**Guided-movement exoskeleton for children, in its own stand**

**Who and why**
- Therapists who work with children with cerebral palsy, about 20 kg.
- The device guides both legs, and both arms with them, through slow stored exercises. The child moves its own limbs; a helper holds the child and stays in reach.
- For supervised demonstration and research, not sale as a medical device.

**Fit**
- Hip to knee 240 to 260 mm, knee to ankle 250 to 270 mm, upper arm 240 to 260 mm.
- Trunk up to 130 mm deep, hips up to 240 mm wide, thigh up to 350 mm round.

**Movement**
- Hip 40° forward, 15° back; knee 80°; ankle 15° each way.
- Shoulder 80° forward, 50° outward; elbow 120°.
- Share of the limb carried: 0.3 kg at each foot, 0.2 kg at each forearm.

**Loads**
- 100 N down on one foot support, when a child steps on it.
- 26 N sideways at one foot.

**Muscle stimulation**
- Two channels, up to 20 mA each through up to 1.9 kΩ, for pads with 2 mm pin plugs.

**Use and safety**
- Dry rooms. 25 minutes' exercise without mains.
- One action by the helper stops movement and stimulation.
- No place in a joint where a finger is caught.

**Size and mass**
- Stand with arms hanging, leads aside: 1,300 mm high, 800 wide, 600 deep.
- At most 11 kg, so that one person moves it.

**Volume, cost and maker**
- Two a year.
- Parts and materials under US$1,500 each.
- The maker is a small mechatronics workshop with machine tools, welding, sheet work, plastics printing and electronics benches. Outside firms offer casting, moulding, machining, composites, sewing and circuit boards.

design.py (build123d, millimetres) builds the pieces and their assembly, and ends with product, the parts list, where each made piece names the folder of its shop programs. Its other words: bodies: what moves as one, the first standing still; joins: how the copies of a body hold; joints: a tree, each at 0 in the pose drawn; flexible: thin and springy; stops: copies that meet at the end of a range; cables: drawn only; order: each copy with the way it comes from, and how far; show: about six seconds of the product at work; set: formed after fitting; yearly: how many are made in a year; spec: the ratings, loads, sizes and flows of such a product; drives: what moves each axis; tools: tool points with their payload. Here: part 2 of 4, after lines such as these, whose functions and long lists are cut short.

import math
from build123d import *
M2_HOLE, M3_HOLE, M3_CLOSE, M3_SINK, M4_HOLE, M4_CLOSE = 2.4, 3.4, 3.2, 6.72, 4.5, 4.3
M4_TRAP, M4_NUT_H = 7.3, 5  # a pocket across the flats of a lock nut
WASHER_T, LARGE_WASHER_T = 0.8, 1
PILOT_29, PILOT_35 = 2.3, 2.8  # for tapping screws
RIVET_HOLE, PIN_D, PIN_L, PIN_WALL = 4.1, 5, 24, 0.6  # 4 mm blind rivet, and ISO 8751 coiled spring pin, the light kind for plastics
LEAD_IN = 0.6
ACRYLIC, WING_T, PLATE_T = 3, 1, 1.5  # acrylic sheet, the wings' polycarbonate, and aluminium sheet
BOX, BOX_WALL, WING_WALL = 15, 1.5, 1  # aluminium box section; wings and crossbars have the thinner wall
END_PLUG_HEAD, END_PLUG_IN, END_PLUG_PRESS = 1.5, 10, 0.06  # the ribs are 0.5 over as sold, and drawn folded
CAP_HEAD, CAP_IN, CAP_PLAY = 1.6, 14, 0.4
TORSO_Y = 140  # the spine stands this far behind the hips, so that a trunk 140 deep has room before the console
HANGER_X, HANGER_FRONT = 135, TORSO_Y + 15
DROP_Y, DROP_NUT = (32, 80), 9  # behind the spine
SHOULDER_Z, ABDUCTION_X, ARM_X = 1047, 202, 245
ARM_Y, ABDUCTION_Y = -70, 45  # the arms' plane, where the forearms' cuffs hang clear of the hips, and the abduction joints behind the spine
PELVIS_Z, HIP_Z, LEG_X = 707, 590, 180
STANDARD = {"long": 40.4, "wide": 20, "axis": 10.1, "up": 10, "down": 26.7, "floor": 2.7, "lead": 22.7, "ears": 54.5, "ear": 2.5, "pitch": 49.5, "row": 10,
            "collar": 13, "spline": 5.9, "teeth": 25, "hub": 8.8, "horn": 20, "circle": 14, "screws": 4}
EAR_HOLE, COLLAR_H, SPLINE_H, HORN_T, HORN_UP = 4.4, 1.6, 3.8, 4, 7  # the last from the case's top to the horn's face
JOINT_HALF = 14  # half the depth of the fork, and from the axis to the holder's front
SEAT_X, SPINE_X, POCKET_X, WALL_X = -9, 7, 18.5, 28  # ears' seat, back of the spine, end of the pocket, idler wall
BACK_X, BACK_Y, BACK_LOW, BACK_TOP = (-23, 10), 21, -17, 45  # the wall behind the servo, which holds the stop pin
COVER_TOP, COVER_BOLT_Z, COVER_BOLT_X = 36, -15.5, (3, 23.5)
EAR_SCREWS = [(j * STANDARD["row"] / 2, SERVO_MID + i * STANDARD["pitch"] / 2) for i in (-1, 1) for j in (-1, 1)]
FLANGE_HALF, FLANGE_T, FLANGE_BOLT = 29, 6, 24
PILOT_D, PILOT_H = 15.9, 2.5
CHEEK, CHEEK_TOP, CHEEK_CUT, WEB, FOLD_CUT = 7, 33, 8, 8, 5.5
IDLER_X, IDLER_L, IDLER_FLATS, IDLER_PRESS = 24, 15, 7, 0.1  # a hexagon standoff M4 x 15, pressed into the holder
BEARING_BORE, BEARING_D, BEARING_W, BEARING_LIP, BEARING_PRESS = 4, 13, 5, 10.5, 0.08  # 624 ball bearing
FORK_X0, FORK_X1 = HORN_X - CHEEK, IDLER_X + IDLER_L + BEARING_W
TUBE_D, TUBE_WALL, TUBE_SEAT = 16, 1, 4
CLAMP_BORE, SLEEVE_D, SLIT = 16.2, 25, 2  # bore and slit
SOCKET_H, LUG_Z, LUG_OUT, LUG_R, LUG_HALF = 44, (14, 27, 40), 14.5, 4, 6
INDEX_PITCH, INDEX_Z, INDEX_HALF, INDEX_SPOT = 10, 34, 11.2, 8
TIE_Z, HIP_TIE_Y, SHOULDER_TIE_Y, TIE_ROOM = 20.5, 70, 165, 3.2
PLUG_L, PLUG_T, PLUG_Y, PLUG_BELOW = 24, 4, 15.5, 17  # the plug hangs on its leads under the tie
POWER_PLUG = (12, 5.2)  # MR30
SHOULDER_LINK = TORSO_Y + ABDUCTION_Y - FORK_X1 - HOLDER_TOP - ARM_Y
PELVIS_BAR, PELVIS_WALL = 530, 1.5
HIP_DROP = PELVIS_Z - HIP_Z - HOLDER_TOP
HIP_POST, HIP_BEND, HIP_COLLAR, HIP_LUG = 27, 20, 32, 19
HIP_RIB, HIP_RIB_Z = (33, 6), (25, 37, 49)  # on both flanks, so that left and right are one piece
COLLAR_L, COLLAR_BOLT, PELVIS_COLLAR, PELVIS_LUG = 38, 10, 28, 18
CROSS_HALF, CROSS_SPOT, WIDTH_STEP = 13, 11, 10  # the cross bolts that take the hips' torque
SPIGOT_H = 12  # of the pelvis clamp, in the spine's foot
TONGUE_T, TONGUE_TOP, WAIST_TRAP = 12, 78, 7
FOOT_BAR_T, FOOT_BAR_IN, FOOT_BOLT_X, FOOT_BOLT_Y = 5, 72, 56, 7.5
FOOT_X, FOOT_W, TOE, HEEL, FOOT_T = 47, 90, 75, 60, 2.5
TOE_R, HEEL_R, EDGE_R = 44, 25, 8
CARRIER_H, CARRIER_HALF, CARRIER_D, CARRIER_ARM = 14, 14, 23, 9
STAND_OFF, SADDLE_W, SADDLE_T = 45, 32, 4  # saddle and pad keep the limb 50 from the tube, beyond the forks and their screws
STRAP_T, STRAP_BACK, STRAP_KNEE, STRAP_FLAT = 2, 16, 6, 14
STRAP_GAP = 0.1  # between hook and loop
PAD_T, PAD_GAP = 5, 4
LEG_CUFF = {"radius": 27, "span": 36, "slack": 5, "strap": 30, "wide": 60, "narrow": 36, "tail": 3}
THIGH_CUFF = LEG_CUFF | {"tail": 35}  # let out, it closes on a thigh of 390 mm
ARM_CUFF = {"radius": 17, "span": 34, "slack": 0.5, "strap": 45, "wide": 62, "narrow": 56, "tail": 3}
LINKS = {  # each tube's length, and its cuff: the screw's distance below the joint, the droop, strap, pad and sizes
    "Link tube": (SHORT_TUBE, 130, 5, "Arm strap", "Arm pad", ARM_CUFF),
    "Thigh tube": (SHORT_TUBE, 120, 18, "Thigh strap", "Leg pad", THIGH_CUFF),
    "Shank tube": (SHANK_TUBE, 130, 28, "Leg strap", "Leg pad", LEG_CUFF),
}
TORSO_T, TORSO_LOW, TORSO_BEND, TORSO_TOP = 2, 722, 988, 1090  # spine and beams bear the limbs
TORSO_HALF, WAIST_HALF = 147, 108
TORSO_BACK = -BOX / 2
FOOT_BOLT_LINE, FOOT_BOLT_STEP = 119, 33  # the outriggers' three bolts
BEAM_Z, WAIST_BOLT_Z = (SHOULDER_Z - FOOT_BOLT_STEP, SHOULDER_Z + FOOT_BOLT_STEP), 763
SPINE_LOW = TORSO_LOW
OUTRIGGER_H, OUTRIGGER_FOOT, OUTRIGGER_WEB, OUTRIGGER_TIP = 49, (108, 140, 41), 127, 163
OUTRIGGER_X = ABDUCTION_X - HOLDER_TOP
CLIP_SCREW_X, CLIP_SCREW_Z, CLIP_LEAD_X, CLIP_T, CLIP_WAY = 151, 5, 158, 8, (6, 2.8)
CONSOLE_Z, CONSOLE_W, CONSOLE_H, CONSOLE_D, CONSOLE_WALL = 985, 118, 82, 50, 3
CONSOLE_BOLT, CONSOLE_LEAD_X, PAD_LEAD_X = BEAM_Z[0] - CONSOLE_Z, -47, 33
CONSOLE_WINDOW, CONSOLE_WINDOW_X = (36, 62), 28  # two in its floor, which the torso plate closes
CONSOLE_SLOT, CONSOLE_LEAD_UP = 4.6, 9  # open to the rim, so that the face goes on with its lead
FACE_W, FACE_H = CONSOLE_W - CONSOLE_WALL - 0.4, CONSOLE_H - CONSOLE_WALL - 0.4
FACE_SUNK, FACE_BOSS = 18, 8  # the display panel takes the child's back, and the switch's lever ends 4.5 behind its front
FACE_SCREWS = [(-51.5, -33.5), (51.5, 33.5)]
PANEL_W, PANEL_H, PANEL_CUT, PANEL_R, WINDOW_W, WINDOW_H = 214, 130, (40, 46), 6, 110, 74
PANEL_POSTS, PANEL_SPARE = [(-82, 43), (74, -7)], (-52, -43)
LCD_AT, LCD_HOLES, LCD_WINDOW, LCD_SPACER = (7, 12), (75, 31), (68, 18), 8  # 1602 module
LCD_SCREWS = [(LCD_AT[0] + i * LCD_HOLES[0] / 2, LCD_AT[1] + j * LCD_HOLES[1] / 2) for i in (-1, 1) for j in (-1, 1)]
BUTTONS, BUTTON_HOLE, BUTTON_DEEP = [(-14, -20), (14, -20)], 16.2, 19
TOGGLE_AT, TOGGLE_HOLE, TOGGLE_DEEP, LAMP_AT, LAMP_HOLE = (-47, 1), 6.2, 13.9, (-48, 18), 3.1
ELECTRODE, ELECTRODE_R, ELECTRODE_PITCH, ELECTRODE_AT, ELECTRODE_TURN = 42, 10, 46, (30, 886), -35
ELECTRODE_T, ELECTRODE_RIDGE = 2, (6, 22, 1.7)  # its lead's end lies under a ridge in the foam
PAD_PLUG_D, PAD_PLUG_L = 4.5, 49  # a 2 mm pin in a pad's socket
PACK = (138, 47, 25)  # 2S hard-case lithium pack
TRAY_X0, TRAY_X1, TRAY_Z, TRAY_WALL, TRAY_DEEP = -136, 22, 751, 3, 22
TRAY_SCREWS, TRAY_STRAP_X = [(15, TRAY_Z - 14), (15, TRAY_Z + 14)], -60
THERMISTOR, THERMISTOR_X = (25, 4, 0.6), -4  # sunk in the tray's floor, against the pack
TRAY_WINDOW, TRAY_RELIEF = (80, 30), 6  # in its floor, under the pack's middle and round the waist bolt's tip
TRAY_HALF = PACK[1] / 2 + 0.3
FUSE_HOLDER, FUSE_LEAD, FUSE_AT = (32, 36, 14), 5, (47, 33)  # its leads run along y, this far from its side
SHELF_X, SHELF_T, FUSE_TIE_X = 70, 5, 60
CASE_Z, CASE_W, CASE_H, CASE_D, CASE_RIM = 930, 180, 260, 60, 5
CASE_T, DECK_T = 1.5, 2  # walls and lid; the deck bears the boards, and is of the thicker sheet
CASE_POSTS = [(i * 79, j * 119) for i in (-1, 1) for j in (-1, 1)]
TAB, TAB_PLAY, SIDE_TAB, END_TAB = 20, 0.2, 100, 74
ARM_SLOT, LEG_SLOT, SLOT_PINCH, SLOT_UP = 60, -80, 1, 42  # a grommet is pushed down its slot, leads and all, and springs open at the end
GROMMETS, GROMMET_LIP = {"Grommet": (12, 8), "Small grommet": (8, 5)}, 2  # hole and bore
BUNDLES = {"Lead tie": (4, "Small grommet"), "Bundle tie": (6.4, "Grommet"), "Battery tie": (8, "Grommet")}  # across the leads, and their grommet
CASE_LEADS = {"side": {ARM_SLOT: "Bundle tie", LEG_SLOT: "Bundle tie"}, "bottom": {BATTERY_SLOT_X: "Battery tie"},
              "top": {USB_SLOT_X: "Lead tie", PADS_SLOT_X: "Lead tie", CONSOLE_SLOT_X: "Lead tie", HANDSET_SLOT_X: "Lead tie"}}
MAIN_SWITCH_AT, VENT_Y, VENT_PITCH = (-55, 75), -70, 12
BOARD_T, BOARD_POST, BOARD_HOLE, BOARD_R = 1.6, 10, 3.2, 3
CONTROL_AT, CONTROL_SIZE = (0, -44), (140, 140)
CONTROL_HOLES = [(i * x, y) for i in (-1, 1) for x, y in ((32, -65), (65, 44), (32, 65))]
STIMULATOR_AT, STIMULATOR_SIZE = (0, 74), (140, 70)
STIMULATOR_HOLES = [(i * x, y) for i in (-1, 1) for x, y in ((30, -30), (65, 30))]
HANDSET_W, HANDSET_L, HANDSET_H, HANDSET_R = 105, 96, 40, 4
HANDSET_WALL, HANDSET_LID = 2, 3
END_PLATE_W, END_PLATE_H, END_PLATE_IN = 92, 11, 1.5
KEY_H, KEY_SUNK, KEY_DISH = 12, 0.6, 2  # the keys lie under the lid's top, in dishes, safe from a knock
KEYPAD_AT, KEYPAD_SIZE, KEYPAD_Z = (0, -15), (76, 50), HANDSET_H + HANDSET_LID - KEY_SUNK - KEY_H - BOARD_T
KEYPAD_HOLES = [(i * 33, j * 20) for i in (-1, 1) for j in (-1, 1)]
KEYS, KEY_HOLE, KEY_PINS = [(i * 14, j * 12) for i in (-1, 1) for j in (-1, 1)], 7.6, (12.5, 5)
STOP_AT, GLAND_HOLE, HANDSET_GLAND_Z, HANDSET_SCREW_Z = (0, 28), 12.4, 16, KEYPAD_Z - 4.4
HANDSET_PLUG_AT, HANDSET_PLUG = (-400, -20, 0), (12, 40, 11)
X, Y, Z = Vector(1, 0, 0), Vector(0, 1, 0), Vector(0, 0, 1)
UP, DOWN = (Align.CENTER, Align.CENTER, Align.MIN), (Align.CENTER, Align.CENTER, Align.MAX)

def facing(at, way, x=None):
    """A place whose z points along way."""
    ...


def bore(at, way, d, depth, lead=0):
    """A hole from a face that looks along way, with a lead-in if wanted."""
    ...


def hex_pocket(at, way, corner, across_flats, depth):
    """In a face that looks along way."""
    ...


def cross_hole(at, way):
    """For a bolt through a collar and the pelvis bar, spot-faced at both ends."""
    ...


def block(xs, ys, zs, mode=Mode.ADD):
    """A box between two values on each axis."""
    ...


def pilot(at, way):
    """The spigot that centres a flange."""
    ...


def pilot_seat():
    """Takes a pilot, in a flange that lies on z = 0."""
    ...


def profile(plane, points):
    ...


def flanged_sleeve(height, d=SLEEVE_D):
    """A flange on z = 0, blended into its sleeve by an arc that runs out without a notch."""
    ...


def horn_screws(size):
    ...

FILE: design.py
def make_outrigger():
    """The right one as it stands, with z = 0 at the shoulder's axis; turned over about y it is the left one."""
    x0, x1, reach = OUTRIGGER_FOOT
    half, back = OUTRIGGER_H / 2, TORSO_BACK + BOX
    with BuildPart() as outrigger:
        with BuildSketch(Plane.XZ.offset(-TORSO_BACK)):
            with Locations(((x0 + x1) / 2, 0)):
                RectangleRounded(x1 - x0, 2 * reach, 5)
            with Locations(((x0 + OUTRIGGER_TIP) / 2, 0)):
                Rectangle(OUTRIGGER_TIP - x0, OUTRIGGER_H)
        extrude(amount=-BOX)
        block((OUTRIGGER_WEB, OUTRIGGER_X), (back, DROP_Y[1] + BOX / 2 + 3), (-half, half))
        chamfer(outrigger.edges().filter_by(Axis.X).group_by(Axis.Y)[-1], 3)
        for i in (-1, 0, 1):
            bore((FOOT_BOLT_LINE, TORSO_BACK, i * FOOT_BOLT_STEP), -Y, M4_HOLE, BOX)
        for s in (-1, 1):
            bore((CLIP_SCREW_X, TORSO_BACK, s * CLIP_SCREW_Z), -Y, M3_HOLE, BOX)
            bore((OUTRIGGER_X, ABDUCTION_Y + s * FLANGE_BOLT, 0), X, M4_HOLE, CHEEK)
            bore((OUTRIGGER_X - CHEEK, ABDUCTION_Y + s * FLANGE_BOLT, 0), X, 8.5, OUTRIGGER_X - OUTRIGGER_WEB - CHEEK)
            for y in DROP_Y:  # the hanger's screws, and slots for their nuts
                bore((HANGER_X, y, s * half), s * Z, M4_HOLE, 2 * DROP_NUT)
                block((OUTRIGGER_WEB, HANGER_X + M4_HOLE), (y - M4_TRAP / 2, y + M4_TRAP / 2), (s * (half - DROP_NUT), s * (half - DROP_NUT - M4_NUT_H - 0.4)), Mode.SUBTRACT)
        bore((OUTRIGGER_X, ABDUCTION_Y, 0), X, CLAMP_BORE, PILOT_H + 0.5)
    return outrigger.part


def make_lead_clip():
    """Holds an arm's two moving leads against the back of the outrigger."""
    with BuildPart() as clip:
        block((OUTRIGGER_X + 0.5 - CLIP_SCREW_X, OUTRIGGER_TIP - CLIP_SCREW_X), (-10, 10), (0, CLIP_T))
        with Locations((CLIP_LEAD_X - CLIP_SCREW_X, 0, 0)):
            Box(CLIP_WAY[0], 20, CLIP_WAY[1], align=UP, mode=Mode.SUBTRACT)
        for s in (-1, 1):
            bore((0, s * CLIP_SCREW_Z, CLIP_T), Z, PILOT_29, CLIP_T)
    return clip.part


# ================================================================ links
def make_tube_socket():
    """The tube slides in as far as a shoulder, the index screw keys it, and three screws clamp it."""
    blank = flanged_sleeve(SOCKET_H)
    with BuildPart() as socket:
        add(blank)
        chamfer(socket.edges().group_by(Axis.Z)[-1], 1)
        with BuildSketch(Plane.XZ):
            with Locations(*[(LUG_OUT, z) for z in LUG_Z]):
                Circle(LUG_R)
                Rectangle(LUG_OUT / 2, 2 * LUG_R, align=(Align.MAX, Align.CENTER))
            with Locations((LUG_OUT, LUG_Z[0])):  # the lowest lug stands on the flange
                Rectangle(LUG_OUT / 2, LUG_Z[0] - FLANGE_T, align=Align.MAX)
        extrude(amount=LUG_HALF, both=True)
        bore((0, 0, SOCKET_H), Z, CLAMP_BORE, SOCKET_H - TUBE_SEAT, LEAD_IN)
        pilot_seat()
        bore((0, 0, TUBE_SEAT), Z, CLAMP_BORE - 2 * PILOT_H, TUBE_SEAT)
        bore((0, INDEX_HALF, INDEX_Z), Y, M3_CLOSE, 2 * INDEX_HALF)
        for s in (-1, 1):
            bore((0, s * SLEEVE_D / 2, INDEX_Z), s * Y, INDEX_SPOT, SLEEVE_D / 2 - INDEX_HALF)
        block((0, LUG_OUT + LUG_R), (-SLIT / 2, SLIT / 2), (FLANGE_T, SOCKET_H), Mode.SUBTRACT)
        for z in LUG_Z:
            bore((LUG_OUT, LUG_HALF, z), Y, M3_HOLE, 2 * LUG_HALF)
    return socket.part


TUBES = {  # length, wall, and each cross hole's size, place and way
    **{name: (length, TUBE_WALL, [(M3_CLOSE, z, Y) for z in range(INDEX_PITCH, length, INDEX_PITCH)]) for name, (length, *_) in LINKS.items()},
    "Pelvis bar": (PELVIS_BAR, PELVIS_WALL, [(M4_CLOSE, PELVIS_BAR / 2 + s * COLLAR_BOLT, X) for s in (-1, 1)]
                   + [(M4_CLOSE, PELVIS_BAR / 2 + s * LEG_X + i * WIDTH_STEP, Y) for s in (-1, 1) for i in range(-2, 3)]),
}


def round_tube(name):
    length, wall, holes = TUBES[name]
    with BuildPart() as tube:
        with BuildSketch():
            Circle(TUBE_D / 2)
            Circle(TUBE_D / 2 - wall, mode=Mode.SUBTRACT)
        extrude(amount=length)
        for d, z, way in holes:
            bore(way * (TUBE_D / 2) + Z * z, way, d, TUBE_D)
    return tube.part


def make_link_tube():
    return round_tube("Link tube")


def make_thigh_tube():
    return round_tube("Thigh tube")


def make_shank_tube():
    return round_tube("Shank tube")


def make_pelvis_bar():
    return round_tube("Pelvis bar")


def make_shoulder_link():
    """Brings the arm forward from its yoke, to the side of the child."""
    half = flanged_sleeve(SHOULDER_LINK / 2)
    with BuildPart() as link:
        add(half)
        mirror(about=Plane.XY.offset(SHOULDER_LINK / 2))
        pilot((0, 0, SHOULDER_LINK), Z)
        pilot_seat()
    return link.part


def make_hip_link():
    """Stands on the hip's holder and reaches back past the child to the pelvis bar, where it is bolted at one of three widths."""
    collar = Vector(0, TORSO_Y, HIP_DROP)
    foot = flanged_sleeve(HIP_DROP - HIP_BEND, HIP_POST)
    with BuildPart() as link:
        with BuildLine():
            FilletPolyline((0, 0, 0), (0, 0, HIP_DROP), collar, radius=HIP_BEND)
        with BuildSketch():
            Circle(HIP_POST / 2)
        sweep()
        add(foot)
        with BuildSketch(Plane.XZ):
            with Locations(*[(0, z) for z in HIP_RIB_Z]):
                SlotOverall(*HIP_RIB)
        extrude(amount=LUG_R, both=True)
        with BuildSketch(Plane.YZ):
            with Locations((TORSO_Y, HIP_DROP)):
                Circle(HIP_COLLAR / 2)
            with Locations((TORSO_Y + HIP_LUG - 4, HIP_DROP)):
                RectangleRounded(16, 2 * LUG_HALF, 1)
        extrude(amount=COLLAR_L / 2, both=True)
        bore(collar + X * (COLLAR_L / 2), X, CLAMP_BORE, COLLAR_L, LEAD_IN)
        bore(collar - X * (COLLAR_L / 2), -X, CLAMP_BORE, 1, LEAD_IN)
        with Locations(collar):
            Box(COLLAR_L, 2 * HIP_LUG, SLIT, align=(Align.CENTER, Align.MIN, Align.CENTER), mode=Mode.SUBTRACT)
        for s in (-1, 1):
            bore(collar + Vector(s * COLLAR_BOLT, HIP_LUG, LUG_HALF), Z, M3_HOLE, 2 * LUG_HALF)
            cross_hole(collar + X * (s * COLLAR_BOLT), Z)
        pilot_seat()
    return link.part


def make_pelvis_clamp():
    """The origin is on the pelvis bar's axis. The spine stands on the collar's spigot, in the tongue's groove."""
    seat, spigot = SPINE_LOW - PELVIS_Z, BOX - 2 * BOX_WALL - CAP_PLAY
    with BuildPart() as clamp:
        with BuildSketch(Plane.YZ):
            Circle(PELVIS_COLLAR / 2)
            with Locations((0, -PELVIS_LUG + 4)):
                RectangleRounded(2 * LUG_HALF, 16, 1)
            Polygon((-BOX / 2, 0), (CROSS_HALF, 0), (BOX / 2 + TONGUE_T, seat), (BOX / 2 + TONGUE_T, TONGUE_TOP), (BOX / 2 - 3, TONGUE_TOP), (BOX / 2 - 3, seat), (-BOX / 2, seat), align=None)
        extrude(amount=COLLAR_L / 2 + 1, both=True)
        with Locations((0, 0, seat)):
            Box(BOX + 0.4, BOX, TONGUE_TOP, align=UP, mode=Mode.SUBTRACT)
            Box(spigot, spigot, SPIGOT_H, align=UP)
        chamfer(clamp.edges().filter_by_position(Axis.Z, seat + SPIGOT_H - LEAD_IN, seat + SPIGOT_H + LEAD_IN), LEAD_IN)
        bore((COLLAR_L / 2 + 1, 0, 0), X, CLAMP_BORE, COLLAR_L + 2, LEAD_IN)
        bore((-COLLAR_L / 2 - 1, 0, 0), -X, CLAMP_BORE, 1, LEAD_IN)
        Box(COLLAR_L + 2, SLIT, 2 * PELVIS_LUG, align=DOWN, mode=Mode.SUBTRACT)
        for s in (-1, 1):
            bore((s * COLLAR_BOLT, LUG_HALF, -PELVIS_LUG), Y, M3_HOLE, 2 * LUG_HALF)
            cross_hole(X * (s * COLLAR_BOLT), Y)
        bore((0, BOX / 2, WAIST_BOLT_Z - PELVIS_Z), -Y, M4_HOLE, TONGUE_T)
        hex_pocket((0, BOX / 2 + TONGUE_T, WAIST_BOLT_Z - PELVIS_Z), Y, Z, M4_TRAP, WAIST_TRAP)
        for x, z in TRAY_SCREWS:
            bore((x, BOX / 2 + TONGUE_T, z - PELVIS_Z), Y, PILOT_35, TONGUE_T + 3)
    return clamp.part


FOOT_BOLTS = [(FOOT_BOLT_X, s * FOOT_BOLT_Y) for s in (-1, 1)]


def foot_bar_blank():
    with BuildPart() as bar:
        with BuildSketch():
            with Locations(((FORK_X0 + FOOT_BAR_IN) / 2, 0)):
                RectangleRounded(FOOT_BAR_IN - FORK_X0, 2 * JOINT_HALF, 4)
            Circle(CLAMP_BORE / 2, mode=Mode.SUBTRACT)
            with GridLocations(2 * FLANGE_BOLT, 0, 2, 1):
                Circle(M4_HOLE / 2, mode=Mode.SUBTRACT)
        extrude(amount=FOOT_BAR_T)
    return bar.part


def make_foot_bar():
    """Bolts under the ankle's fork and reaches inward, along +x, where it is tapped M3 for the plate."""
    blank = foot_bar_blank()
    with BuildPart() as bar:
        add(blank)
        with Locations(*FOOT_BOLTS):
            Hole(1.5)
    return bar.part


def footplate_blank(side):
    with BuildPart() as plate:
        with BuildSketch() as outline:
            Polygon((FOOT_X, -TOE), (FOOT_X + FOOT_W, -TOE), (FOOT_X + FOOT_W, HEEL), (FOOT_X, HEEL), align=None)
            fillet(outline.vertices().group_by(Axis.Y)[0], TOE_R)
            fillet(outline.vertices().group_by(Axis.Y)[-1].sort_by(Axis.X)[-1], HEEL_R)
            fillet(outline.vertices().group_by(Axis.Y)[-1].sort_by(Axis.X)[0], EDGE_R)
        extrude(amount=FOOT_T)
        if side == "right":
            mirror(about=Plane.XZ, mode=Mode.REPLACE)
    return plate.part


def footplate(side):
    """Its two screws lie flush in the tread."""
    blank = footplate_blank(side)
    with BuildPart() as plate:
        add(blank)
        for x, y in FOOT_BOLTS:
            bore((x, y, FOOT_T), Z, M3_HOLE, FOOT_T, (M3_SINK - M3_HOLE) / 2)
    return plate.part


def make_footplate():
    return footplate("left")


def make_right_footplate():
    return footplate("right")


# ================================================================ cuffs
def make_cuff_carrier():
    """A slit collar with an arm and a saddle. One screw through the tube keys it, draws it shut and holds the strap to its two flats."""
    with BuildPart() as carrier:
        with BuildSketch() as outline:
            Circle(CARRIER_D / 2)
            RectangleRounded(CARRIER_H, 2 * CARRIER_HALF, 1)
            Rectangle(STAND_OFF, CARRIER_ARM, align=(Align.MIN, Align.CENTER))
            with Locations((STAND_OFF - SADDLE_T / 2, 0)):
                SlotOverall(SADDLE_W, SADDLE_T, rotation=90)
            fillet([v for v in outline.vertices() if math.isclose(abs(v.Y), CARRIER_ARM / 2)], 6)
        extrude(amount=CARRIER_H / 2, both=True)
        bore((0, 0, CARRIER_H / 2), Z, CLAMP_BORE, CARRIER_H, LEAD_IN)
        block((-CARRIER_D, 0), (-SLIT / 2, SLIT / 2), (-CARRIER_H, CARRIER_H), Mode.SUBTRACT)
        bore((0, CARRIER_HALF, 0), Y, M3_CLOSE, 2 * CARRIER_HALF)
    return carrier.part


def cuff_reach(cuff):
    """From the tube to the middle of the pad."""
    return STAND_OFF + cuff["slack"] + cuff["radius"]


def strap_flare(cuff, outer):
    """How one end of a strap runs from the carrier out to the pad: degrees, length, and its radius round the pad."""
    radius = cuff["radius"] + STRAP_T / 2 + outer * (STRAP_T + STRAP_GAP)
    x, y = cuff_reach(cuff) - STRAP_FLAT, cuff["span"] / 2 - CARRIER_HALF - STRAP_T / 2 - STRAP_KNEE
    length = math.sqrt(x**2 + y**2 - (radius + STRAP_KNEE) ** 2)
    return math.degrees(math.atan2(y, x) + math.atan2(radius + STRAP_KNEE, length)), length, radius


def strap_branch(cuff, outer):
    """One end of a strap, from the carrier's back to its tail: (straight, radius, degrees) along its middle; + turns toward the pad."""
    flare, length, radius = strap_flare(cuff, outer)
    return [(STRAP_BACK + STRAP_FLAT, STRAP_KNEE, -flare), (length, radius, flare + 90), (cuff["span"], radius, 90 + strap_flare(cuff, not outer)[0])]


def cuff_strap(cuff):
    half = CARRIER_HALF + STRAP_T / 2
    with BuildLine() as path:
        CenterArc((-STRAP_BACK, 0), half, 90, 180)
        for outer, s in ((False, -1), (True, 1)):
            at, way = Vector(-STRAP_BACK, s * half), X
            for straight, radius, angle in strap_branch(cuff, outer):
                Line(at, at + way * straight)
                arc = JernArc(at + way * straight, way, radius, -s * angle)
                at, way = arc @ 1, way.rotate(Axis.Z, -s * angle)
            Line(at, at + way * cuff["tail"])
    with BuildPart() as strap:
        with BuildSketch():
            trace(path.edges(), STRAP_T)
        extrude(amount=cuff["strap"] / 2, both=True)
        bore((0, half + STRAP_T, 0), Y, M3_HOLE, 2 * (half + STRAP_T))
    return strap.part


def pad_edge(cuff):
    """The flat length of one of a pad's two curves, and the radius of its bowed edges."""
    length, bow = math.pi * (cuff["radius"] - PAD_T / 2), (cuff["wide"] - cuff["narrow"]) / 2
    return length, (length**2 + bow**2) / (2 * bow)


def cuff_pad(cuff):
    """A strip that lies across the saddle at -x, and widens as it curves round to its two ends at +x."""
    (length, edge), radius, half = pad_edge(cuff), cuff["radius"], cuff["span"] / 2
    with BuildPart() as pad:
        for i in range(9):
            with BuildSketch(Plane(Pos(0, half) * Rot(0, 0, 180 * i / 8) * Plane.XZ.location)):
                with Locations((radius - PAD_T / 2, 0)):
                    Rectangle(PAD_T + 2, cuff["wide"] - 2 * (edge - math.sqrt(edge**2 - (length * i / 8) ** 2)))
        loft()
        with Locations((0, half)):
            Cylinder(radius, 2 * cuff["wide"], rotation=(0, 0, -90), mode=Mode.INTERSECT)
            Cylinder(radius - PAD_T, 2 * cuff["wide"], rotation=(0, 0, -90), mode=Mode.SUBTRACT)
        block((-radius, PAD_T - radius), (0, half), (-cuff["narrow"] / 2, cuff["narrow"] / 2))
        block((radius - PAD_T, radius), (PAD_GAP / 2, half), (-cuff["wide"] / 2, cuff["wide"] / 2))
        mirror(about=Plane.XZ)
    return pad.part


def make_leg_strap():
    return cuff_strap(LEG_CUFF)


def make_thigh_strap():
    return cuff_strap(THIGH_CUFF)

def make_arm_strap():
    return cuff_strap(ARM_CUFF)


def make_leg_pad():
    return cuff_pad(LEG_CUFF)


def make_arm_pad():
    return cuff_pad(ARM_CUFF)


# ================================================================ torso: flat pieces are drawn as seen from the front, about the console's middle
OUTRIGGER_BOLTS = [(s * FOOT_BOLT_LINE, SHOULDER_Z + i * FOOT_BOLT_STEP - CONSOLE_Z) for i in (-1, 0, 1) for s in (-1, 1)]
SPINE_BOLTS = [(0, WAIST_BOLT_Z - CONSOLE_Z), (0, -CONSOLE_BOLT), (0, CONSOLE_BOLT), (0, BEAM_Z[1] - CONSOLE_Z)]


def make_torso_plate():
    half = [(WAIST_HALF, TORSO_LOW - CONSOLE_Z), (TORSO_HALF, TORSO_BEND - CONSOLE_Z), (TORSO_HALF, TORSO_TOP - CONSOLE_Z)]
    with BuildPart() as plate:
        with BuildSketch() as outline:
            Polygon(*half, *[(-x, y) for x, y in half[::-1]], align=None)
            fillet(outline.vertices().group_by(Axis.Y)[1], 200)
            fillet(outline.vertices().group_by(Axis.Y)[0] + outline.vertices().group_by(Axis.Y)[-1], 2)
            with Locations(*OUTRIGGER_BOLTS, *SPINE_BOLTS):
                Circle(M4_HOLE / 2, mode=Mode.SUBTRACT)
            with Locations(*PANEL_POSTS):
                Circle(M3_HOLE / 2, mode=Mode.SUBTRACT)
        extrude(amount=TORSO_T)
    return plate.part


def make_display_panel():
    w, h = PANEL_W / 2, PANEL_H / 2
    half = [(w - PANEL_CUT[0], -h), (w, PANEL_CUT[1] - h), (w, h)]
    with BuildPart() as panel:
        with BuildSketch() as outline:
            Polygon(*half, *[(-x, y) for x, y in half[::-1]], align=None)
            fillet(outline.vertices(), PANEL_R)
            RectangleRounded(WINDOW_W, WINDOW_H, 1.5, mode=Mode.SUBTRACT)
            with Locations(*PANEL_POSTS, PANEL_SPARE):
                Circle(M3_HOLE / 2, mode=Mode.SUBTRACT)
        extrude(amount=ACRYLIC)
    return panel.part


def make_console_case():
    with BuildPart() as case:
        with BuildSketch():
            RectangleRounded(CONSOLE_W, CONSOLE_H, 4)
        extrude(amount=CONSOLE_D)
        with BuildSketch(Plane.XY.offset(CONSOLE_WALL)):
            RectangleRounded(CONSOLE_W - 2 * CONSOLE_WALL, CONSOLE_H - 2 * CONSOLE_WALL, 1.5)
        extrude(amount=CONSOLE_D, mode=Mode.SUBTRACT)
        ledge = CONSOLE_D - FACE_SUNK - ACRYLIC
        with BuildSketch(Plane.XY.offset(ledge)):  # rebate for the face
            RectangleRounded(FACE_W + 0.4, FACE_H + 0.4, 2.5)
        extrude(amount=CONSOLE_D, mode=Mode.SUBTRACT)
        for s, (x, y) in zip((-1, 1), FACE_SCREWS):
            block((x - s * FACE_BOSS / 2, s * FACE_W / 2), (y - s * FACE_BOSS / 2, s * FACE_H / 2), (0, ledge))
            bore((x, y, ledge), Z, PILOT_29, 9)
        for s in (-1, 1):
            bore((0, s * CONSOLE_BOLT, CONSOLE_WALL), Z, M4_HOLE, CONSOLE_WALL)
        with BuildSketch():
            with GridLocations(2 * CONSOLE_WINDOW_X, 0, 2, 1):
                RectangleRounded(*CONSOLE_WINDOW, 5)
        extrude(amount=CONSOLE_WALL, mode=Mode.SUBTRACT)
        with BuildSketch(Plane.XZ.offset(-CONSOLE_H / 2)):
            with Locations((CONSOLE_LEAD_X, CONSOLE_D)):
                SlotCenterToCenter(2 * (CONSOLE_D - CONSOLE_LEAD_UP), CONSOLE_SLOT, rotation=90)
        extrude(amount=CONSOLE_WALL, mode=Mode.SUBTRACT)
    return case.part


def make_console_face():
    with BuildPart() as face:
        with BuildSketch():
            RectangleRounded(FACE_W, FACE_H, 2.5)
            with Locations(LCD_AT):
                RectangleRounded(*LCD_WINDOW, 1.5, mode=Mode.SUBTRACT)
            for places, d in ((LCD_SCREWS, M2_HOLE), (FACE_SCREWS, M3_HOLE), (BUTTONS, BUTTON_HOLE), ([TOGGLE_AT], TOGGLE_HOLE), ([LAMP_AT], LAMP_HOLE)):
                with Locations(*places):
                    Circle(d / 2, mode=Mode.SUBTRACT)
        extrude(amount=ACRYLIC)
    return face.part


def make_battery_tray():
    """Drawn as seen from behind, about the middle of the pack's height."""
    half = TRAY_HALF
    left = -TRAY_X0 - TRAY_WALL
    with BuildPart() as tray:
        block((-TRAY_X0, -TRAY_X1), (-half - TRAY_WALL, half + TRAY_WALL), (0, TRAY_DEEP))
        fillet(tray.edges().filter_by(Axis.Z), 2)
        block((left, left - PACK[0] - 0.6), (-half, half), (TRAY_WALL, TRAY_DEEP), Mode.SUBTRACT)
        block((left - PACK[0] - 3, -TRAY_X1), (-half, half), (TRAY_WALL, TRAY_DEEP), Mode.SUBTRACT)  # room for the screws
        block((0, -TRAY_X1), (-7, 7), (TRAY_WALL + 4, TRAY_DEEP), Mode.SUBTRACT)  # the leads' way
        block((THERMISTOR[0] / 2 - THERMISTOR_X + 0.5, -TRAY_X1), (-THERMISTOR[1] / 2 - 0.3, THERMISTOR[1] / 2 + 0.3), (TRAY_WALL - THERMISTOR[2], TRAY_DEEP), Mode.SUBTRACT)
        block((0, -SHELF_X), (half, half + SHELF_T), (0, TRAY_DEEP))  # the fuse holder is tied under it
        with BuildSketch():
            with Locations((left - PACK[0] / 2, 0)):
                RectangleRounded(*TRAY_WINDOW, 8)
        extrude(amount=TRAY_WALL, mode=Mode.SUBTRACT)
        for x, z in TRAY_SCREWS:
            bore((-x, z - TRAY_Z, TRAY_WALL), Z, 3.9, TRAY_WALL)
        bore((0, WAIST_BOLT_Z - TRAY_Z, TRAY_WALL), Z, TRAY_RELIEF, TRAY_WALL)
    return tray.part


# ================================================================ electronics box
def on_board(at, points):
    return [(at[0] + x, at[1] + y) for x, y in points]


BOARD_POSTS = on_board(CONTROL_AT, CONTROL_HOLES) + on_board(STIMULATOR_AT, STIMULATOR_HOLES)


def case_plate():
    """The outline that deck and lid share, with the slots for the walls' tabs."""
    with BuildSketch() as plate:
        RectangleRounded(CASE_W + 2 * CASE_RIM, CASE_H + 2 * CASE_RIM, CASE_RIM)
        with GridLocations(CASE_W - CASE_T, 2 * SIDE_TAB, 2, 2):
            Rectangle(CASE_T + TAB_PLAY, TAB + TAB_PLAY, mode=Mode.SUBTRACT)
        with GridLocations(2 * END_TAB, CASE_H - CASE_T, 2, 2):
            Rectangle(TAB + TAB_PLAY, CASE_T + TAB_PLAY, mode=Mode.SUBTRACT)
        with Locations(*CASE_POSTS):
            Circle(M3_HOLE / 2, mode=Mode.SUBTRACT)
    return plate.sketch


def make_case_deck():
    with BuildPart() as deck:
        extrude(case_plate(), DECK_T)
        with Locations(*BOARD_POSTS):
            Hole(M3_HOLE / 2)
        with Locations(*[(0, CONSOLE_Z - CASE_Z + s * CONSOLE_BOLT) for s in (-1, 1)]):
            Hole(M4_HOLE / 2)
    return deck.part


def make_case_lid():
    with BuildPart() as lid:
        extrude(case_plate(), CASE_T)
        with BuildSketch():
            with Locations(MAIN_SWITCH_AT):
                Circle(TOGGLE_HOLE / 2)
            with Locations((0, VENT_Y)):
                with GridLocations(VENT_PITCH, 0, 9, 1):
                    SlotOverall(50, 4, rotation=90)
        extrude(amount=CASE_T, mode=Mode.SUBTRACT)
    return lid.part


def case_wall(length, tab, leads):
    with BuildPart() as wall:
        with BuildSketch():
            Rectangle(length, CASE_D, align=(Align.CENTER, Align.MIN))
            with Locations((-tab, -DECK_T), (tab, -DECK_T)):
                Rectangle(TAB, DECK_T + CASE_D + CASE_T, align=(Align.CENTER, Align.MIN))
            for x, bundle in leads.items():
                hole = GROMMETS[BUNDLES[bundle][1]][0]
                with Locations((x, SLOT_UP)):
                    Circle(hole / 2, mode=Mode.SUBTRACT)
                    Rectangle(hole - SLOT_PINCH, CASE_D, align=(Align.CENTER, Align.MIN), mode=Mode.SUBTRACT)
        extrude(amount=CASE_T)
    return wall.part


def make_case_side():
    return case_wall(CASE_H, SIDE_TAB, CASE_LEADS["side"])


def make_case_top():
    return case_wall(CASE_W - 2 * CASE_T - TAB_PLAY, END_TAB, CASE_LEADS["top"])


def make_case_bottom():
    return case_wall(CASE_W - 2 * CASE_T - TAB_PLAY, END_TAB, CASE_LEADS["bottom"])


def bare_board(size, holes):
    with BuildSketch() as board:
        RectangleRounded(*size, BOARD_R)
        with Locations(*holes):
            Circle(BOARD_HOLE / 2, mode=Mode.SUBTRACT)
    return board.sketch


def make_control_board():
    with BuildPart() as board:
        extrude(bare_board(CONTROL_SIZE, CONTROL_HOLES), BOARD_T)
    return board.part


def make_stimulator_board():
    with BuildPart() as board:
        extrude(bare_board(STIMULATOR_SIZE, STIMULATOR_HOLES), BOARD_T)
    return board.part


# ================================================================ hand controller
def make_keypad_board():
    with BuildPart() as board:
        extrude(bare_board(KEYPAD_SIZE, KEYPAD_HOLES), BOARD_T)
        with Locations(*KEYS):
            with GridLocations(*KEY_PINS, 2, 2):
                Hole(0.65)
    return board.part


END_PLATE_Y, END_PLATE_Z = -HANDSET_L / 2 + END_PLATE_IN, HANDSET_H - END_PLATE_H - 0.2


def make_handset_base():
    with BuildPart() as base:
        with BuildSketch():
            RectangleRounded(HANDSET_W, HANDSET_L, HANDSET_R)
        extrude(amount=HANDSET_H)
        chamfer(base.edges().group_by(Axis.Z)[0], LEAD_IN)
        with BuildSketch(Plane.XY.offset(HANDSET_WALL)):
            with Locations((0, 2)):
                RectangleRounded(HANDSET_W - 2 * HANDSET_WALL, HANDSET_L - 2 * HANDSET_WALL - 4, 2)
        extrude(amount=HANDSET_H, mode=Mode.SUBTRACT)
        with BuildSketch(Plane.XY.offset(END_PLATE_Z)):
            with Locations((0, -HANDSET_L / 2)):
                Rectangle(END_PLATE_W - 4, 20)
            with Locations((0, END_PLATE_Y + ACRYLIC / 2)):  # grooves for the end plate
                Rectangle(END_PLATE_W + 0.4, ACRYLIC + 0.3)
        extrude(amount=HANDSET_H, mode=Mode.SUBTRACT)
        for x, y in on_board(KEYPAD_AT, KEYPAD_HOLES):
            with Locations((x, y)):
                Cylinder(5.5, KEYPAD_Z, align=UP)
            bore((x, y, 0), -Z, 7, HANDSET_SCREW_Z)
            bore((x, y, 0), -Z, BOARD_HOLE, KEYPAD_Z)
        bore((HANDSET_W / 2, STOP_AT[1], HANDSET_GLAND_Z), X, GLAND_HOLE, HANDSET_WALL)
    return base.part


def make_handset_lid():
    post = HANDSET_H - KEYPAD_Z - BOARD_T
    with BuildPart() as lid:
        with BuildSketch():
            RectangleRounded(HANDSET_W, HANDSET_L, HANDSET_R)
            with Locations(STOP_AT):
                Circle(BUTTON_HOLE / 2, mode=Mode.SUBTRACT)
        extrude(amount=HANDSET_LID)
        chamfer(lid.faces().sort_by(Axis.Z)[-1].edges(), LEAD_IN)
        for x, y in on_board(KEYPAD_AT, KEYS):
            bore((x, y, HANDSET_LID), Z, KEY_HOLE, HANDSET_LID, KEY_DISH)
        for x, y in on_board(KEYPAD_AT, KEYPAD_HOLES):
            with Locations((x, y)):
                Cylinder(3.5, post, align=DOWN)
            bore((x, y, -post), -Z, PILOT_29, post)
    return lid.part


def make_handset_end_plate():
    with BuildPart() as plate:
        with BuildSketch():
            RectangleRounded(END_PLATE_W, END_PLATE_H, 1, align=(Align.CENTER, Align.MIN))
        extrude(amount=ACRYLIC)
    return plate.part


# ================================================================ bought parts
def hexagon(across_flats, z=0):
    with BuildSketch(Plane.XY.offset(z)) as sketch:
        RegularPolygon(across_flats / 2, 6, major_radius=False)
    return sketch.sketch


def sleeve(outside, inside, length, z=0):
    with BuildPart() as part:
        with BuildSketch(Plane.XY.offset(z)):
            Circle(outside / 2)
            Circle(inside / 2, mode=Mode.SUBTRACT)
        extrude(amount=length)
    return part.part


def cap_screw(d, length):
    head, key = {3: (5.5, 2.5), 4: (7, 3)}[d]
    with BuildPart() as screw:
        Cylinder(d / 2, length, align=DOWN)
        Cylinder(head / 2, d, align=UP)
        extrude(hexagon(key, d), -0.55 * d, mode=Mode.SUBTRACT)
    return screw.part


def pan_screw(d, length, tapping=False):
    head, high = {2: (4, 1.6), 2.9: (5.5, 2.4), 3: (5.6, 2.4), 3.5: (6.6, 2.9), 4: (8, 3.1)}[d]
    tip = [(0.1 * d, -length), (d / 2, 0.8 * d - length)] if tapping else [(d / 2, -length)]
    with BuildPart() as screw:
        revolve(profile(Plane.XZ, [(0, -length), *tip, (d / 2, 0), (head / 2, 0), (head / 2, 0.45 * high), (0.3 * head, high), (0, high)]), Axis.Z)
        with Locations((0, 0, high)):
            for turn in (0, 90):
                Box(0.5 * head, 0.12 * head, 0.5 * high, rotation=(0, 0, turn), align=DOWN, mode=Mode.SUBTRACT)
    return screw.part


def button_screw(d, length):
    head, high, key = 1.9 * d, 0.55 * d, {3: 2, 4: 2.5}[d]
    with BuildPart() as screw:
        with BuildSketch(Plane.XZ):
            with BuildLine():
                outline = Polyline((0.4 * d, high), (0, high), (0, -length), (d / 2, -length), (d / 2, 0), (head / 2, 0), (head / 2, 0.15 * high))
                RadiusArc(outline @ 0, outline @ 1, 1.2 * d)
            make_face()
        revolve(axis=Axis.Z)
        extrude(hexagon(key, high), -0.6 * high, mode=Mode.SUBTRACT)
    return screw.part


def make_foot_screw():
    with BuildPart() as screw:
        Cylinder(1.5, 8, align=DOWN)
        Cone(1.5, M3_SINK / 2, M3_SINK / 2 - 1.5, align=DOWN)
        extrude(hexagon(2), -1.1, mode=Mode.SUBTRACT)
    return screw.part


def hex_nut(d, across_flats, high, z=0):
    with BuildPart() as nut:
        extrude(hexagon(across_flats, z), high)
        Hole(d / 2)
    return nut.part


def lock_nut(d):
    across_flats, body, high = {3: (5.5, 2.4, 4), 4: (7, 3.2, M4_NUT_H)}[d]
    with BuildPart() as nut:
        extrude(hexagon(across_flats), body)
        with Locations((0, 0, body)):
            Cone(0.47 * across_flats, 0.4 * across_flats, high - body, align=UP)
        Hole(d / 2)
    return nut.part


def standoff(length):
    with BuildPart() as post:
        extrude(hexagon(5.5), length)
        bore((0, 0, 0), -Z, 3, min(8, length))
        if length > 10:
            bore((0, 0, length), Z, 3, 8)
        else:
            Hole(1.5)
    return post.part


def idler_standoff(length):
    with BuildPart() as post:
        Cylinder(0.59 * IDLER_FLATS, length, align=UP)
        chamfer(post.edges().filter_by(GeomType.CIRCLE), 0.08 * IDLER_FLATS)
        with BuildSketch():
            RegularPolygon(IDLER_FLATS / 2, 6, major_radius=False, rotation=30)
        extrude(amount=length, mode=Mode.INTERSECT)
        Hole(BEARING_BORE / 2)
    return post.part


def make_spring_pin():
    with BuildPart() as pin:
        Cylinder(PIN_D / 2, PIN_L, align=DOWN)
        chamfer(pin.edges().filter_by(GeomType.CIRCLE), PIN_WALL / 2)
        Hole(PIN_D / 2 - PIN_WALL)  # its coils are drawn as one wall
    return pin.part


RIVETS = {"Wing rivet": PLATE_T + WING_T + WING_WALL, "Post rivet": PLATE_T + WING_T + BOX_WALL, "Gusset rivet": PLATE_T + BOX_WALL}  # their grips


def blind_rivet(grip):
    """As set, with the stump of its mandrel."""
    with BuildPart() as rivet:
        revolve(profile(Plane.XZ, [(0, 0.5), (1.2, 0.5), (1.2, 1.7), (2.7, 1.4), (4.2, 0.6), (4.2, 0), (2, 0), (2, -grip), (2.9, -grip), (2.9, -grip - 1.6), (1.8, -grip - 5.6), (0, -grip - 5.6)]), Axis.Z)
    return rivet.part


def servo_centre(size):
    return size["axis"] - size["long"] / 2


def servo_screws(size):
    return [(servo_centre(size) + i * (size["long"] / 2 - 2.5), j * (size["wide"] / 2 - 2.5)) for i in (-1, 1) for j in (-1, 1)]


def servo_section(size, z):
    with BuildSketch(Plane.XY.offset(z)) as section:
        with Locations((servo_centre(size), 0)):
            RectangleRounded(size["long"], size["wide"], 1)
    return section.sketch


def make_servo_case(size=STANDARD):
    """Gear cover with its ears, and the bottom cover, on their four long screws."""
    with BuildPart() as case:
        extrude(servo_section(size, 0), size["up"])
        extrude(servo_section(size, -size["down"]), size["floor"])
        with Locations(*servo_screws(size)):
            Cylinder(1, size["down"], align=DOWN)
        with BuildSketch():
            with Locations((servo_centre(size), 0)):
                RectangleRounded(size["ears"], size["wide"], 1.6)
                with GridLocations(size["pitch"], size["row"], 2, 2):
                    Circle(EAR_HOLE / 2, mode=Mode.SUBTRACT)
        extrude(amount=size["ear"])
        with BuildSketch(Plane.XY.offset(size["up"])):
            Circle(size["collar"] / 2)
            with Locations((-8, 0)):
                Circle(5)
        extrude(amount=COLLAR_H)
        bore((0, 0, size["up"] + COLLAR_H), Z, size["spline"] + 0.1, 4)
    return case.part


def make_servo_middle(size=STANDARD):
    """The aluminium middle of the case, round motor, board and potentiometer."""
    with BuildPart() as middle:
        extrude(servo_section(size, 0), size["floor"] - size["down"])
        with Locations(*servo_screws(size)):
            Hole(1)
        with Locations((size["axis"], 0, -size["lead"])):
            Box(3, 4.5, 2.6, mode=Mode.SUBTRACT)  # where the lead comes out
    return middle.part


def make_servo_output(size=STANDARD):
    top = size["up"] + COLLAR_H + SPLINE_H
    with BuildPart() as output:
        with Locations((0, 0, top)):
            Cylinder(size["spline"] / 2, SPLINE_H + 4, align=DOWN)
            with PolarLocations(size["spline"] / 2, size["teeth"]):
                Box(0.6, 0.3, SPLINE_H - 0.4, align=DOWN, mode=Mode.SUBTRACT)
        bore((0, 0, top), Z, 3, 5.5)
    return output.part


def make_servo_horn(size=STANDARD):
    top = size["up"] + COLLAR_H + SPLINE_H
    with BuildPart() as horn:
        with Locations((0, 0, size["up"] + HORN_UP)):
            Cylinder(size["horn"] / 2, HORN_T, align=DOWN)
            Cylinder(size["hub"] / 2, HORN_T + 0.9, align=DOWN)
        with Locations((0, 0, top)):
            Cylinder(size["spline"] / 2, SPLINE_H, align=DOWN, mode=Mode.SUBTRACT)
            with PolarLocations(size["spline"] / 2, size["teeth"]):
                Box(0.5, 0.28, SPLINE_H - 0.6, align=DOWN)
        Hole(1.6)
        with Locations(*horn_screws(size)):
            Hole(1.5)
    return horn.part


def make_bearing_inner():
    return sleeve(6.9, BEARING_BORE, BEARING_W)


def make_bearing_outer():
    with BuildPart() as ring:
        Cylinder(BEARING_D / 2, BEARING_W, align=UP)
        Hole(3.5)
        bore((0, 0, 0), -Z, 10.5, 0.3)
        bore((0, 0, BEARING_W), Z, 10.5, 0.3)
    return ring.part


def cable_tie(d):
    """Round a sleeve or post, and the leads that lie on its +y side."""
    with BuildPart() as tie:
        with BuildSketch():
            for grow, mode in ((1, Mode.ADD), (0, Mode.SUBTRACT)):
                side, top = Vector(d / 2 + grow, 0).rotate(Axis.Z, 32), d / 2 + TIE_ROOM + grow
                Circle(d / 2 + grow, mode=mode)
                Polygon((side.X, side.Y), (4.6 + grow / 2, top), (-4.6 - grow / 2, top), (-side.X, side.Y), align=None, mode=mode)
        extrude(amount=1.25, both=True)
        with Locations((0, d / 2 + TIE_ROOM + 2.5, 0)):
            Box(5, 3.6, 4.7)
    return tie.part


def stop_tie(bundle):
    """Drawn tight round the leads just inside their grommet, so that a pull doesn't reach the board."""
    with BuildPart() as tie:
        with BuildSketch():
            Circle(bundle / 2 + 1)
            with Locations((0, bundle / 2)):
                Rectangle(5, 3.6, align=(Align.CENTER, Align.MIN))
            Circle(bundle / 2, mode=Mode.SUBTRACT)
        extrude(amount=2.5)
    return tie.part


def grommet(hole, inside):  # it is slit and opened round the leads, which have their plugs on; the slit isn't drawn
    lip, low = hole / 2 + GROMMET_LIP, -CASE_T - GROMMET_LIP
    with BuildPart() as ring:
        revolve(profile(Plane.XZ, [(inside / 2, GROMMET_LIP), (lip, GROMMET_LIP), (lip, 0), (hole / 2, 0), (hole / 2, -CASE_T), (lip, -CASE_T), (lip, low), (inside / 2, low)]), Axis.Z)
        fillet(ring.edges().group_by(Axis.Z)[0] + ring.edges().group_by(Axis.Z)[-1], 0.6)
    return ring.part


def end_plug(outside, inside, square):
    """A ribbed plug for the end of a tube."""
    head, core = (outside, 0, END_PLUG_HEAD), (inside - 2, -END_PLUG_IN, END_PLUG_IN)
    with BuildPart() as plug:
        for wide, z, high in [head, core] + [(inside + END_PLUG_PRESS, -3 * i, 1) for i in (1, 2, 3)]:
            with BuildSketch(Plane.XY.offset(z)):
                if square:
                    RectangleRounded(wide, wide, 0.8)
                else:
                    Circle(wide / 2)
            extrude(amount=high)
        bore((0, 0, -END_PLUG_IN), -Z, inside - 5, END_PLUG_IN)
    return plug.part


def make_box_plug():
    return end_plug(BOX, BOX - 2 * BOX_WALL, True)


def make_wing_plug():
    return end_plug(BOX, BOX - 2 * WING_WALL, True)


def make_tube_plug():
    return end_plug(TUBE_D, TUBE_D - 2 * TUBE_WALL, False)


def make_pelvis_plug():
    return end_plug(TUBE_D, TUBE_D - 2 * PELVIS_WALL, False)


def make_hanger_plug():
    """A box plug with a hole in its head."""
    blank = make_box_plug()
    with BuildPart() as plug:
        add(blank)
        Hole(2.5)
    return plug.part


def make_lead_plug():
    """A three-pin servo plug in its extension's keyed socket."""
    with BuildPart() as plug:
        Box(8, 2.8, PLUG_L)
        Box(10, PLUG_T, 12)
    return plug.part


def make_power_plug():
    """A mated MR30 pair, with the sheaths over its solder cups."""
    with BuildPart() as plug:
        Box(*POWER_PLUG, PLUG_L)
        chamfer(plug.edges().filter_by(Axis.Z), 1.5)
    return plug.part


def make_pad_plug():
    """A lead's 2 mm pin in the socket of a pad's tail."""
    r, half = PAD_PLUG_D / 2, PAD_PLUG_L / 2
    with BuildPart() as plug:
        revolve(profile(Plane.XZ, [(0, -half), (r - 1, -half), (r, 10 - half), (r, -0.5), (r - 0.5, 0), (r, 0.5), (r, half - 10), (r - 1, half), (0, half)]), Axis.Z)
    return plug.part


def make_handset_plug():
    """A mated four-pin pair with its latch."""
    wide, long, high = HANDSET_PLUG
    with BuildPart() as plug:
        Box(wide - 2, long, high - 1, align=UP)
        Box(wide, long / 2, high, align=UP)
        chamfer(plug.edges().filter_by(Axis.Y).group_by(Axis.Z)[-1], LEAD_IN)
        block((-2, 2), (0, long / 2 - 4), (high - 1, high + 2.5))
    return plug.part


def make_thermistor():
    with BuildPart() as film:
        Box(*THERMISTOR, align=DOWN)
    return film.part


def make_battery_pack():
    with BuildPart() as pack:
        Box(*PACK, align=UP)
        fillet(pack.edges().filter_by(Axis.X), 2)
    return pack.part


def make_battery_strap():
    half, deep = TRAY_HALF + TRAY_WALL, TRAY_WALL + PACK[2]
    with BuildPart() as strap:
        with BuildSketch(Plane.YZ):
            with Locations((0, deep / 2)):
                RectangleRounded(2 * half + 3, deep + 3, 1.5)
                Rectangle(2 * half, deep, mode=Mode.SUBTRACT)
        extrude(amount=10, both=True)
    return strap.part


def make_battery_plug():
    """A mated XT60 pair."""
    with BuildPart() as plug:
        Box(24, 16, 8, align=UP)
        chamfer(plug.edges().filter_by(Axis.X).group_by(Axis.Y)[0], 2.5)
    return plug.part


def make_balance_plug():
    """The pack's three-pin XH plug, for its charger."""
    with BuildPart() as plug:
        Box(7.7, 9.8, 5.7, align=(Align.MIN, Align.CENTER, Align.CENTER))
        chamfer(plug.edges().group_by(Axis.X)[-1], LEAD_IN)
    return plug.part


def make_fuse_holder():
    with BuildPart() as holder:
        with Locations((-FUSE_LEAD, 0, 0)):
            Box(*FUSE_HOLDER, align=(Align.MIN, Align.CENTER, Align.CENTER))
        fillet(holder.edges().filter_by(Axis.X), 3)
    return holder.part


def make_fuse_tie():
    """Round the fuse holder and the tray's shelf."""
    half, low = FUSE_HOLDER[1] / 2, FUSE_HOLDER[2] / 2
    near, top = BOX / 2 + TONGUE_T - FUSE_AT[1], low + SHELF_T
    with BuildPart() as tie:
        with BuildSketch(Plane.YZ):
            inside = Polygon((-half, -low), (half, -low), (half, low), (near + TRAY_DEEP, top), (near, top), (-half, low), align=None)
            offset(amount=1)
            add(inside, mode=Mode.SUBTRACT)
        extrude(amount=1.25, both=True)
        with Locations((0, 0, -low)):
            Box(4.7, 5, 3.6, align=DOWN)
    return tie.part


def make_usb_plug():
    with BuildPart() as plug:
        Box(28, 16, 8, align=(Align.MIN, Align.CENTER, Align.MIN))
        fillet(plug.edges().filter_by(Axis.X), 2)
        block((28, 40), (-6, 6), (1.75, 6.25))
    return plug.part


def make_electrode():
    with BuildPart() as pad:
        with BuildSketch():
            RectangleRounded(ELECTRODE, ELECTRODE, ELECTRODE_R)
        extrude(amount=ELECTRODE_T)
        chamfer(pad.edges().group_by(Axis.Z)[-1], 1)
        with Locations((0, 0, ELECTRODE_T)):
            Box(*ELECTRODE_RIDGE, align=UP)
        fillet(pad.edges().filter_by(Axis.Y).group_by(Axis.Z)[-1], 1.5)
    return pad.part


def make_display_board():
    with BuildPart() as board:
        Box(80, 36, BOARD_T, align=DOWN)
        with GridLocations(*LCD_HOLES, 2, 2):
            Hole(1.25)
        block((-33, 7.5), (14.2, 16.7), (-4.1, -BOARD_T))  # the I2C adapter on its pins
        block((-33, 8), (-1.7, 17.3), (-5.7, -4.1))
        block((-32.5, -30), (2.7, 12.9), (-8.2, -5.7))
        block((-9, -2.5), (3.5, 10), (-10.5, -5.7))
    return board.part


def make_display_bezel():
    with BuildPart() as bezel:
        Box(71.3, 24.3, 7.6, align=UP)
        Box(70.3, 23.3, 7.1, align=UP, mode=Mode.SUBTRACT)
        Box(64.5, 16, 7.6, align=UP, mode=Mode.SUBTRACT)
    return bezel.part


def make_display_screen():
    with BuildPart() as screen:
        Box(70.3, 23.3, 7.1, align=UP)
    return screen.part


def make_button_body():
    with BuildPart() as body:
        Cylinder(9, 2, align=UP)
        chamfer(body.edges().sort_by(Axis.Z)[-1], 0.8)
        Cylinder(8, 15, align=DOWN)
        Cylinder(7, BUTTON_DEEP, align=DOWN)
        with Locations((-4, 0, -BUTTON_DEEP), (4, 0, -BUTTON_DEEP)):
            Box(0.5, 2.8, 7, align=DOWN)
        bore((0, 0, 2), Z, 12.2, 5)
    return body.part


def make_button_cap():
    with BuildPart() as cap:
        with Locations((0, 0, -0.5)):
            Cylinder(6, 2.8, align=UP)
    return cap.part


def make_toggle_body():
    with BuildPart() as body:
        Box(13.2, 7.9, 9.7, align=DOWN)
        Cylinder(3, 9, align=UP)
        with Locations(*[(x, 0, -9.7) for x in (-4.7, 0, 4.7)]):
            Box(0.8, 2, 4.2, align=DOWN)
        bore((0, 0, 9), Z, 4.4, 4.4)
    return body.part


def make_toggle_lever():
    with BuildPart() as lever:
        with Locations(Location((0, 0, 6.9), (0, -12.5, 0))):
            Sphere(2.16)
            Cone(1, 1.5, 12.6, align=UP)
    return lever.part


def make_lamp():
    with BuildPart() as lamp:
        Cylinder(1.5, 5.2, align=UP)
        fillet(lamp.edges().sort_by(Axis.Z)[-1], 1.35)
        Cylinder(1.9, 1, align=UP)
        with Locations((-1.25, 0, 0), (1.25, 0, 0)):
            Box(0.5, 0.5, 4, align=DOWN)
    return lamp.part


def make_stop_body():
    with BuildPart() as body:
        Cylinder(10, 5, align=UP)
        fillet(body.edges().group_by(Axis.Z)[-1], 1.2)
        Cylinder(8, 9.5, align=DOWN)
        bore((0, 0, 5), Z, 13.4, 5)
    return body.part


def make_stop_head():
    with BuildPart() as head:
        with Locations((0, 0, 27)):
            Cylinder(15, 14, align=DOWN)
            fillet(head.edges().group_by(Axis.Z)[-1], 7)
            fillet(head.edges().group_by(Axis.Z)[0], 1.5)
            Cylinder(6.6, 23, align=DOWN)
    return head.part


def make_stop_contacts():
    with BuildPart() as contacts:
        block((-10, 10), (-10, 10), (-15.5, -9.5))
        block((-8.6, 8.6), (-8.9, 8.9), (-28, -15.5))
        with Locations((0, 0, -28)):
            with GridLocations(8.8, 13.3, 2, 2):
                Box(2.8, 0.5, 6, align=DOWN)
    return contacts.part


def make_key_body():
    with BuildPart() as body:
        Box(12, 12, 3.5, align=UP)
        bore((0, 0, 3.5), Z, 7, 1.1)
        with Locations((0, 0, 1.3)):
            with GridLocations(*KEY_PINS, 2, 2):
                Box(0.3, 1, 4.8, align=DOWN)
                Box(0.8, 1, 0.3, align=DOWN)
    return body.part


def make_key_plunger():
    with BuildPart() as plunger:
        with Locations((0, 0, KEY_H)):
            Cylinder(3.4, 9.3, align=DOWN)
    return plunger.part


def make_gland():
    with BuildPart() as gland:
        revolve(profile(Plane.XZ, [(0, -8), (6, -8), (6, 5.5), (8.4, 5.5), (8.4, 16), (6, 22), (0, 22)]), Axis.Z)
        extrude(hexagon(15), 3.5)
        bore((0, 0, 22), Z, 4.4, 30)
    return gland.part


# ================================================================ where everything goes
PLACES, BODIES, JOINS, JOINTS, STOPS, DRIVES, CABLES = {}, {"frame": []}, [], [], [], [], []
HOME, TORSO = Location(), Pos(0, TORSO_Y, 0)


def copy(piece, place, body="frame"):
    PLACES.setdefault(piece, []).append(place)
    name = f"{piece}-{len(PLACES[piece])}"
    BODIES.setdefault(body, []).append(name)
    return name


def point(frame, *at):
    return (frame * Pos(*at)).position


def heading(frame, way):
    return point(frame, *way) - frame.position


def rounded(vector, digits=4):
    return [round(v, digits) for v in vector]


def put(steps, names, frame=HOME, way=None, travel=60):
    """A step of the assembly: these copies come in from way, which is given in frame."""
    step = {"put": names if isinstance(names, list) else [names]}
    steps.append(step | ({"from": rounded(heading(frame, way)), "travel": travel} if way else {}))
    return names


def fit(steps, piece, frame, spots, way, body="frame", travel=60, corner=None):
    """Screws, nuts and the like: one at each spot, with its z along way."""
    return put(steps, [copy(piece, frame * facing(at, way, corner), body) for at in spots], frame, way, travel)


def bolt(steps, screw, nut, frame, spots, way, grip, body="frame", travel=60, washers=(), large=False):
    """The screws come from way, the nuts from the other side. washers: under the "screw", the "nut" or both; a large one spans a thin box wall."""
    washer, thick = ("Large washer", LARGE_WASHER_T) if large else ("Washer", WASHER_T)
    for end, piece, out, depth in (("screw", screw, way, 0), ("nut", nut, -way, grip)):
        seats = [Vector(at) - way * depth for at in spots]
        if end in washers:
            fit(steps, washer, frame, seats, out, body, travel)
        fit(steps, piece, frame, [at + out * thick * (end in washers) for at in seats], out, body, travel)


def inserts(steps, host, frame, spots, way, body="frame"):
    JOINS.extend([name, host, "press"] for name in fit(steps, "Insert", frame, spots, way, body, 10))


def index_screw(steps, line, z, body):
    bolt(steps, "Index screw", "Clamp nut", line, [(0, -INDEX_HALF, z)], -Y, 2 * INDEX_HALF, body, 50)


def close_tube(steps, piece, host, frame, at, way, body="frame"):
    JOINS.append([fit(steps, piece, frame, [at], way, body, 15)[0], host, "press"])


def group(steps, name, inner, frame=HOME, way=None, travel=60):
    steps.append({"group": name, "steps": inner})
    put(steps, "@" + name, frame, way, travel)


def flange_spots(z):
    return [(-FLANGE_BOLT, 0, z), (FLANGE_BOLT, 0, z)]

def control(name, kind, on, moves, frame, at, axis, reach, latches=False):
    """The moving part of a bought switch. One that doesn't latch springs back from the hand."""
    JOINTS.append({"name": name, "type": kind, "on": "frame", "moves": name, "at": rounded(point(frame, *at)), "axis": rounded(heading(frame, axis)), "range": [0, reach], "holds_by": [on, moves] if latches else "hand"})


def bare_holder(steps, frame, body, piece="Servo holder", idler="Idler standoff", foot=IDLER_X):
    holder = put(steps, copy(piece, frame, body))
    JOINS.append([fit(steps, idler, frame, [(foot, 0, 0)], X, body, 20, Y)[0], holder, "press"])
    return holder


def holder_aside(steps, name, frame, body):
    """A holder that gets its standoff on the bench, and then meets its flange."""
    inner = []
    holder = bare_holder(inner, frame, body)
    group(steps, f"{name} holder", inner, frame, -Z, 40)
    return holder


def servo_parts(kind, seat, frame, turned, parent, child):
    """turned: the frame in which its horn stands."""
    return [copy(f"{kind} {part}", frame * seat, parent) for part in ("case", "middle")] + [copy(f"{kind} {part}", turned * seat, child) for part in ("output", "horn")]


def servo(steps, kind, frame, turned, parent, child):
    """The servo in its holder, shut in by the cover."""
    case, _, output, _ = put(steps, servo_parts(kind, facing((SEAT_X, 0, 0), -X, -Z), frame, turned, parent, child), frame, -Y, 45)
    fit(steps, "Ear screw", frame, [(SEAT_X - STANDARD["ear"], y, z) for y, z in EAR_SCREWS], -X, parent, 40)
    put(steps, copy("Servo cover", frame, parent), frame, -Z, 70)
    bolt(steps, "Cover screw", "M3 nut", frame, [(x, -JOINT_HALF, COVER_BOLT_Z) for x in COVER_BOLT_X], -Y, JOINT_HALF + BACK_Y, parent, 45)
    return [case, output]
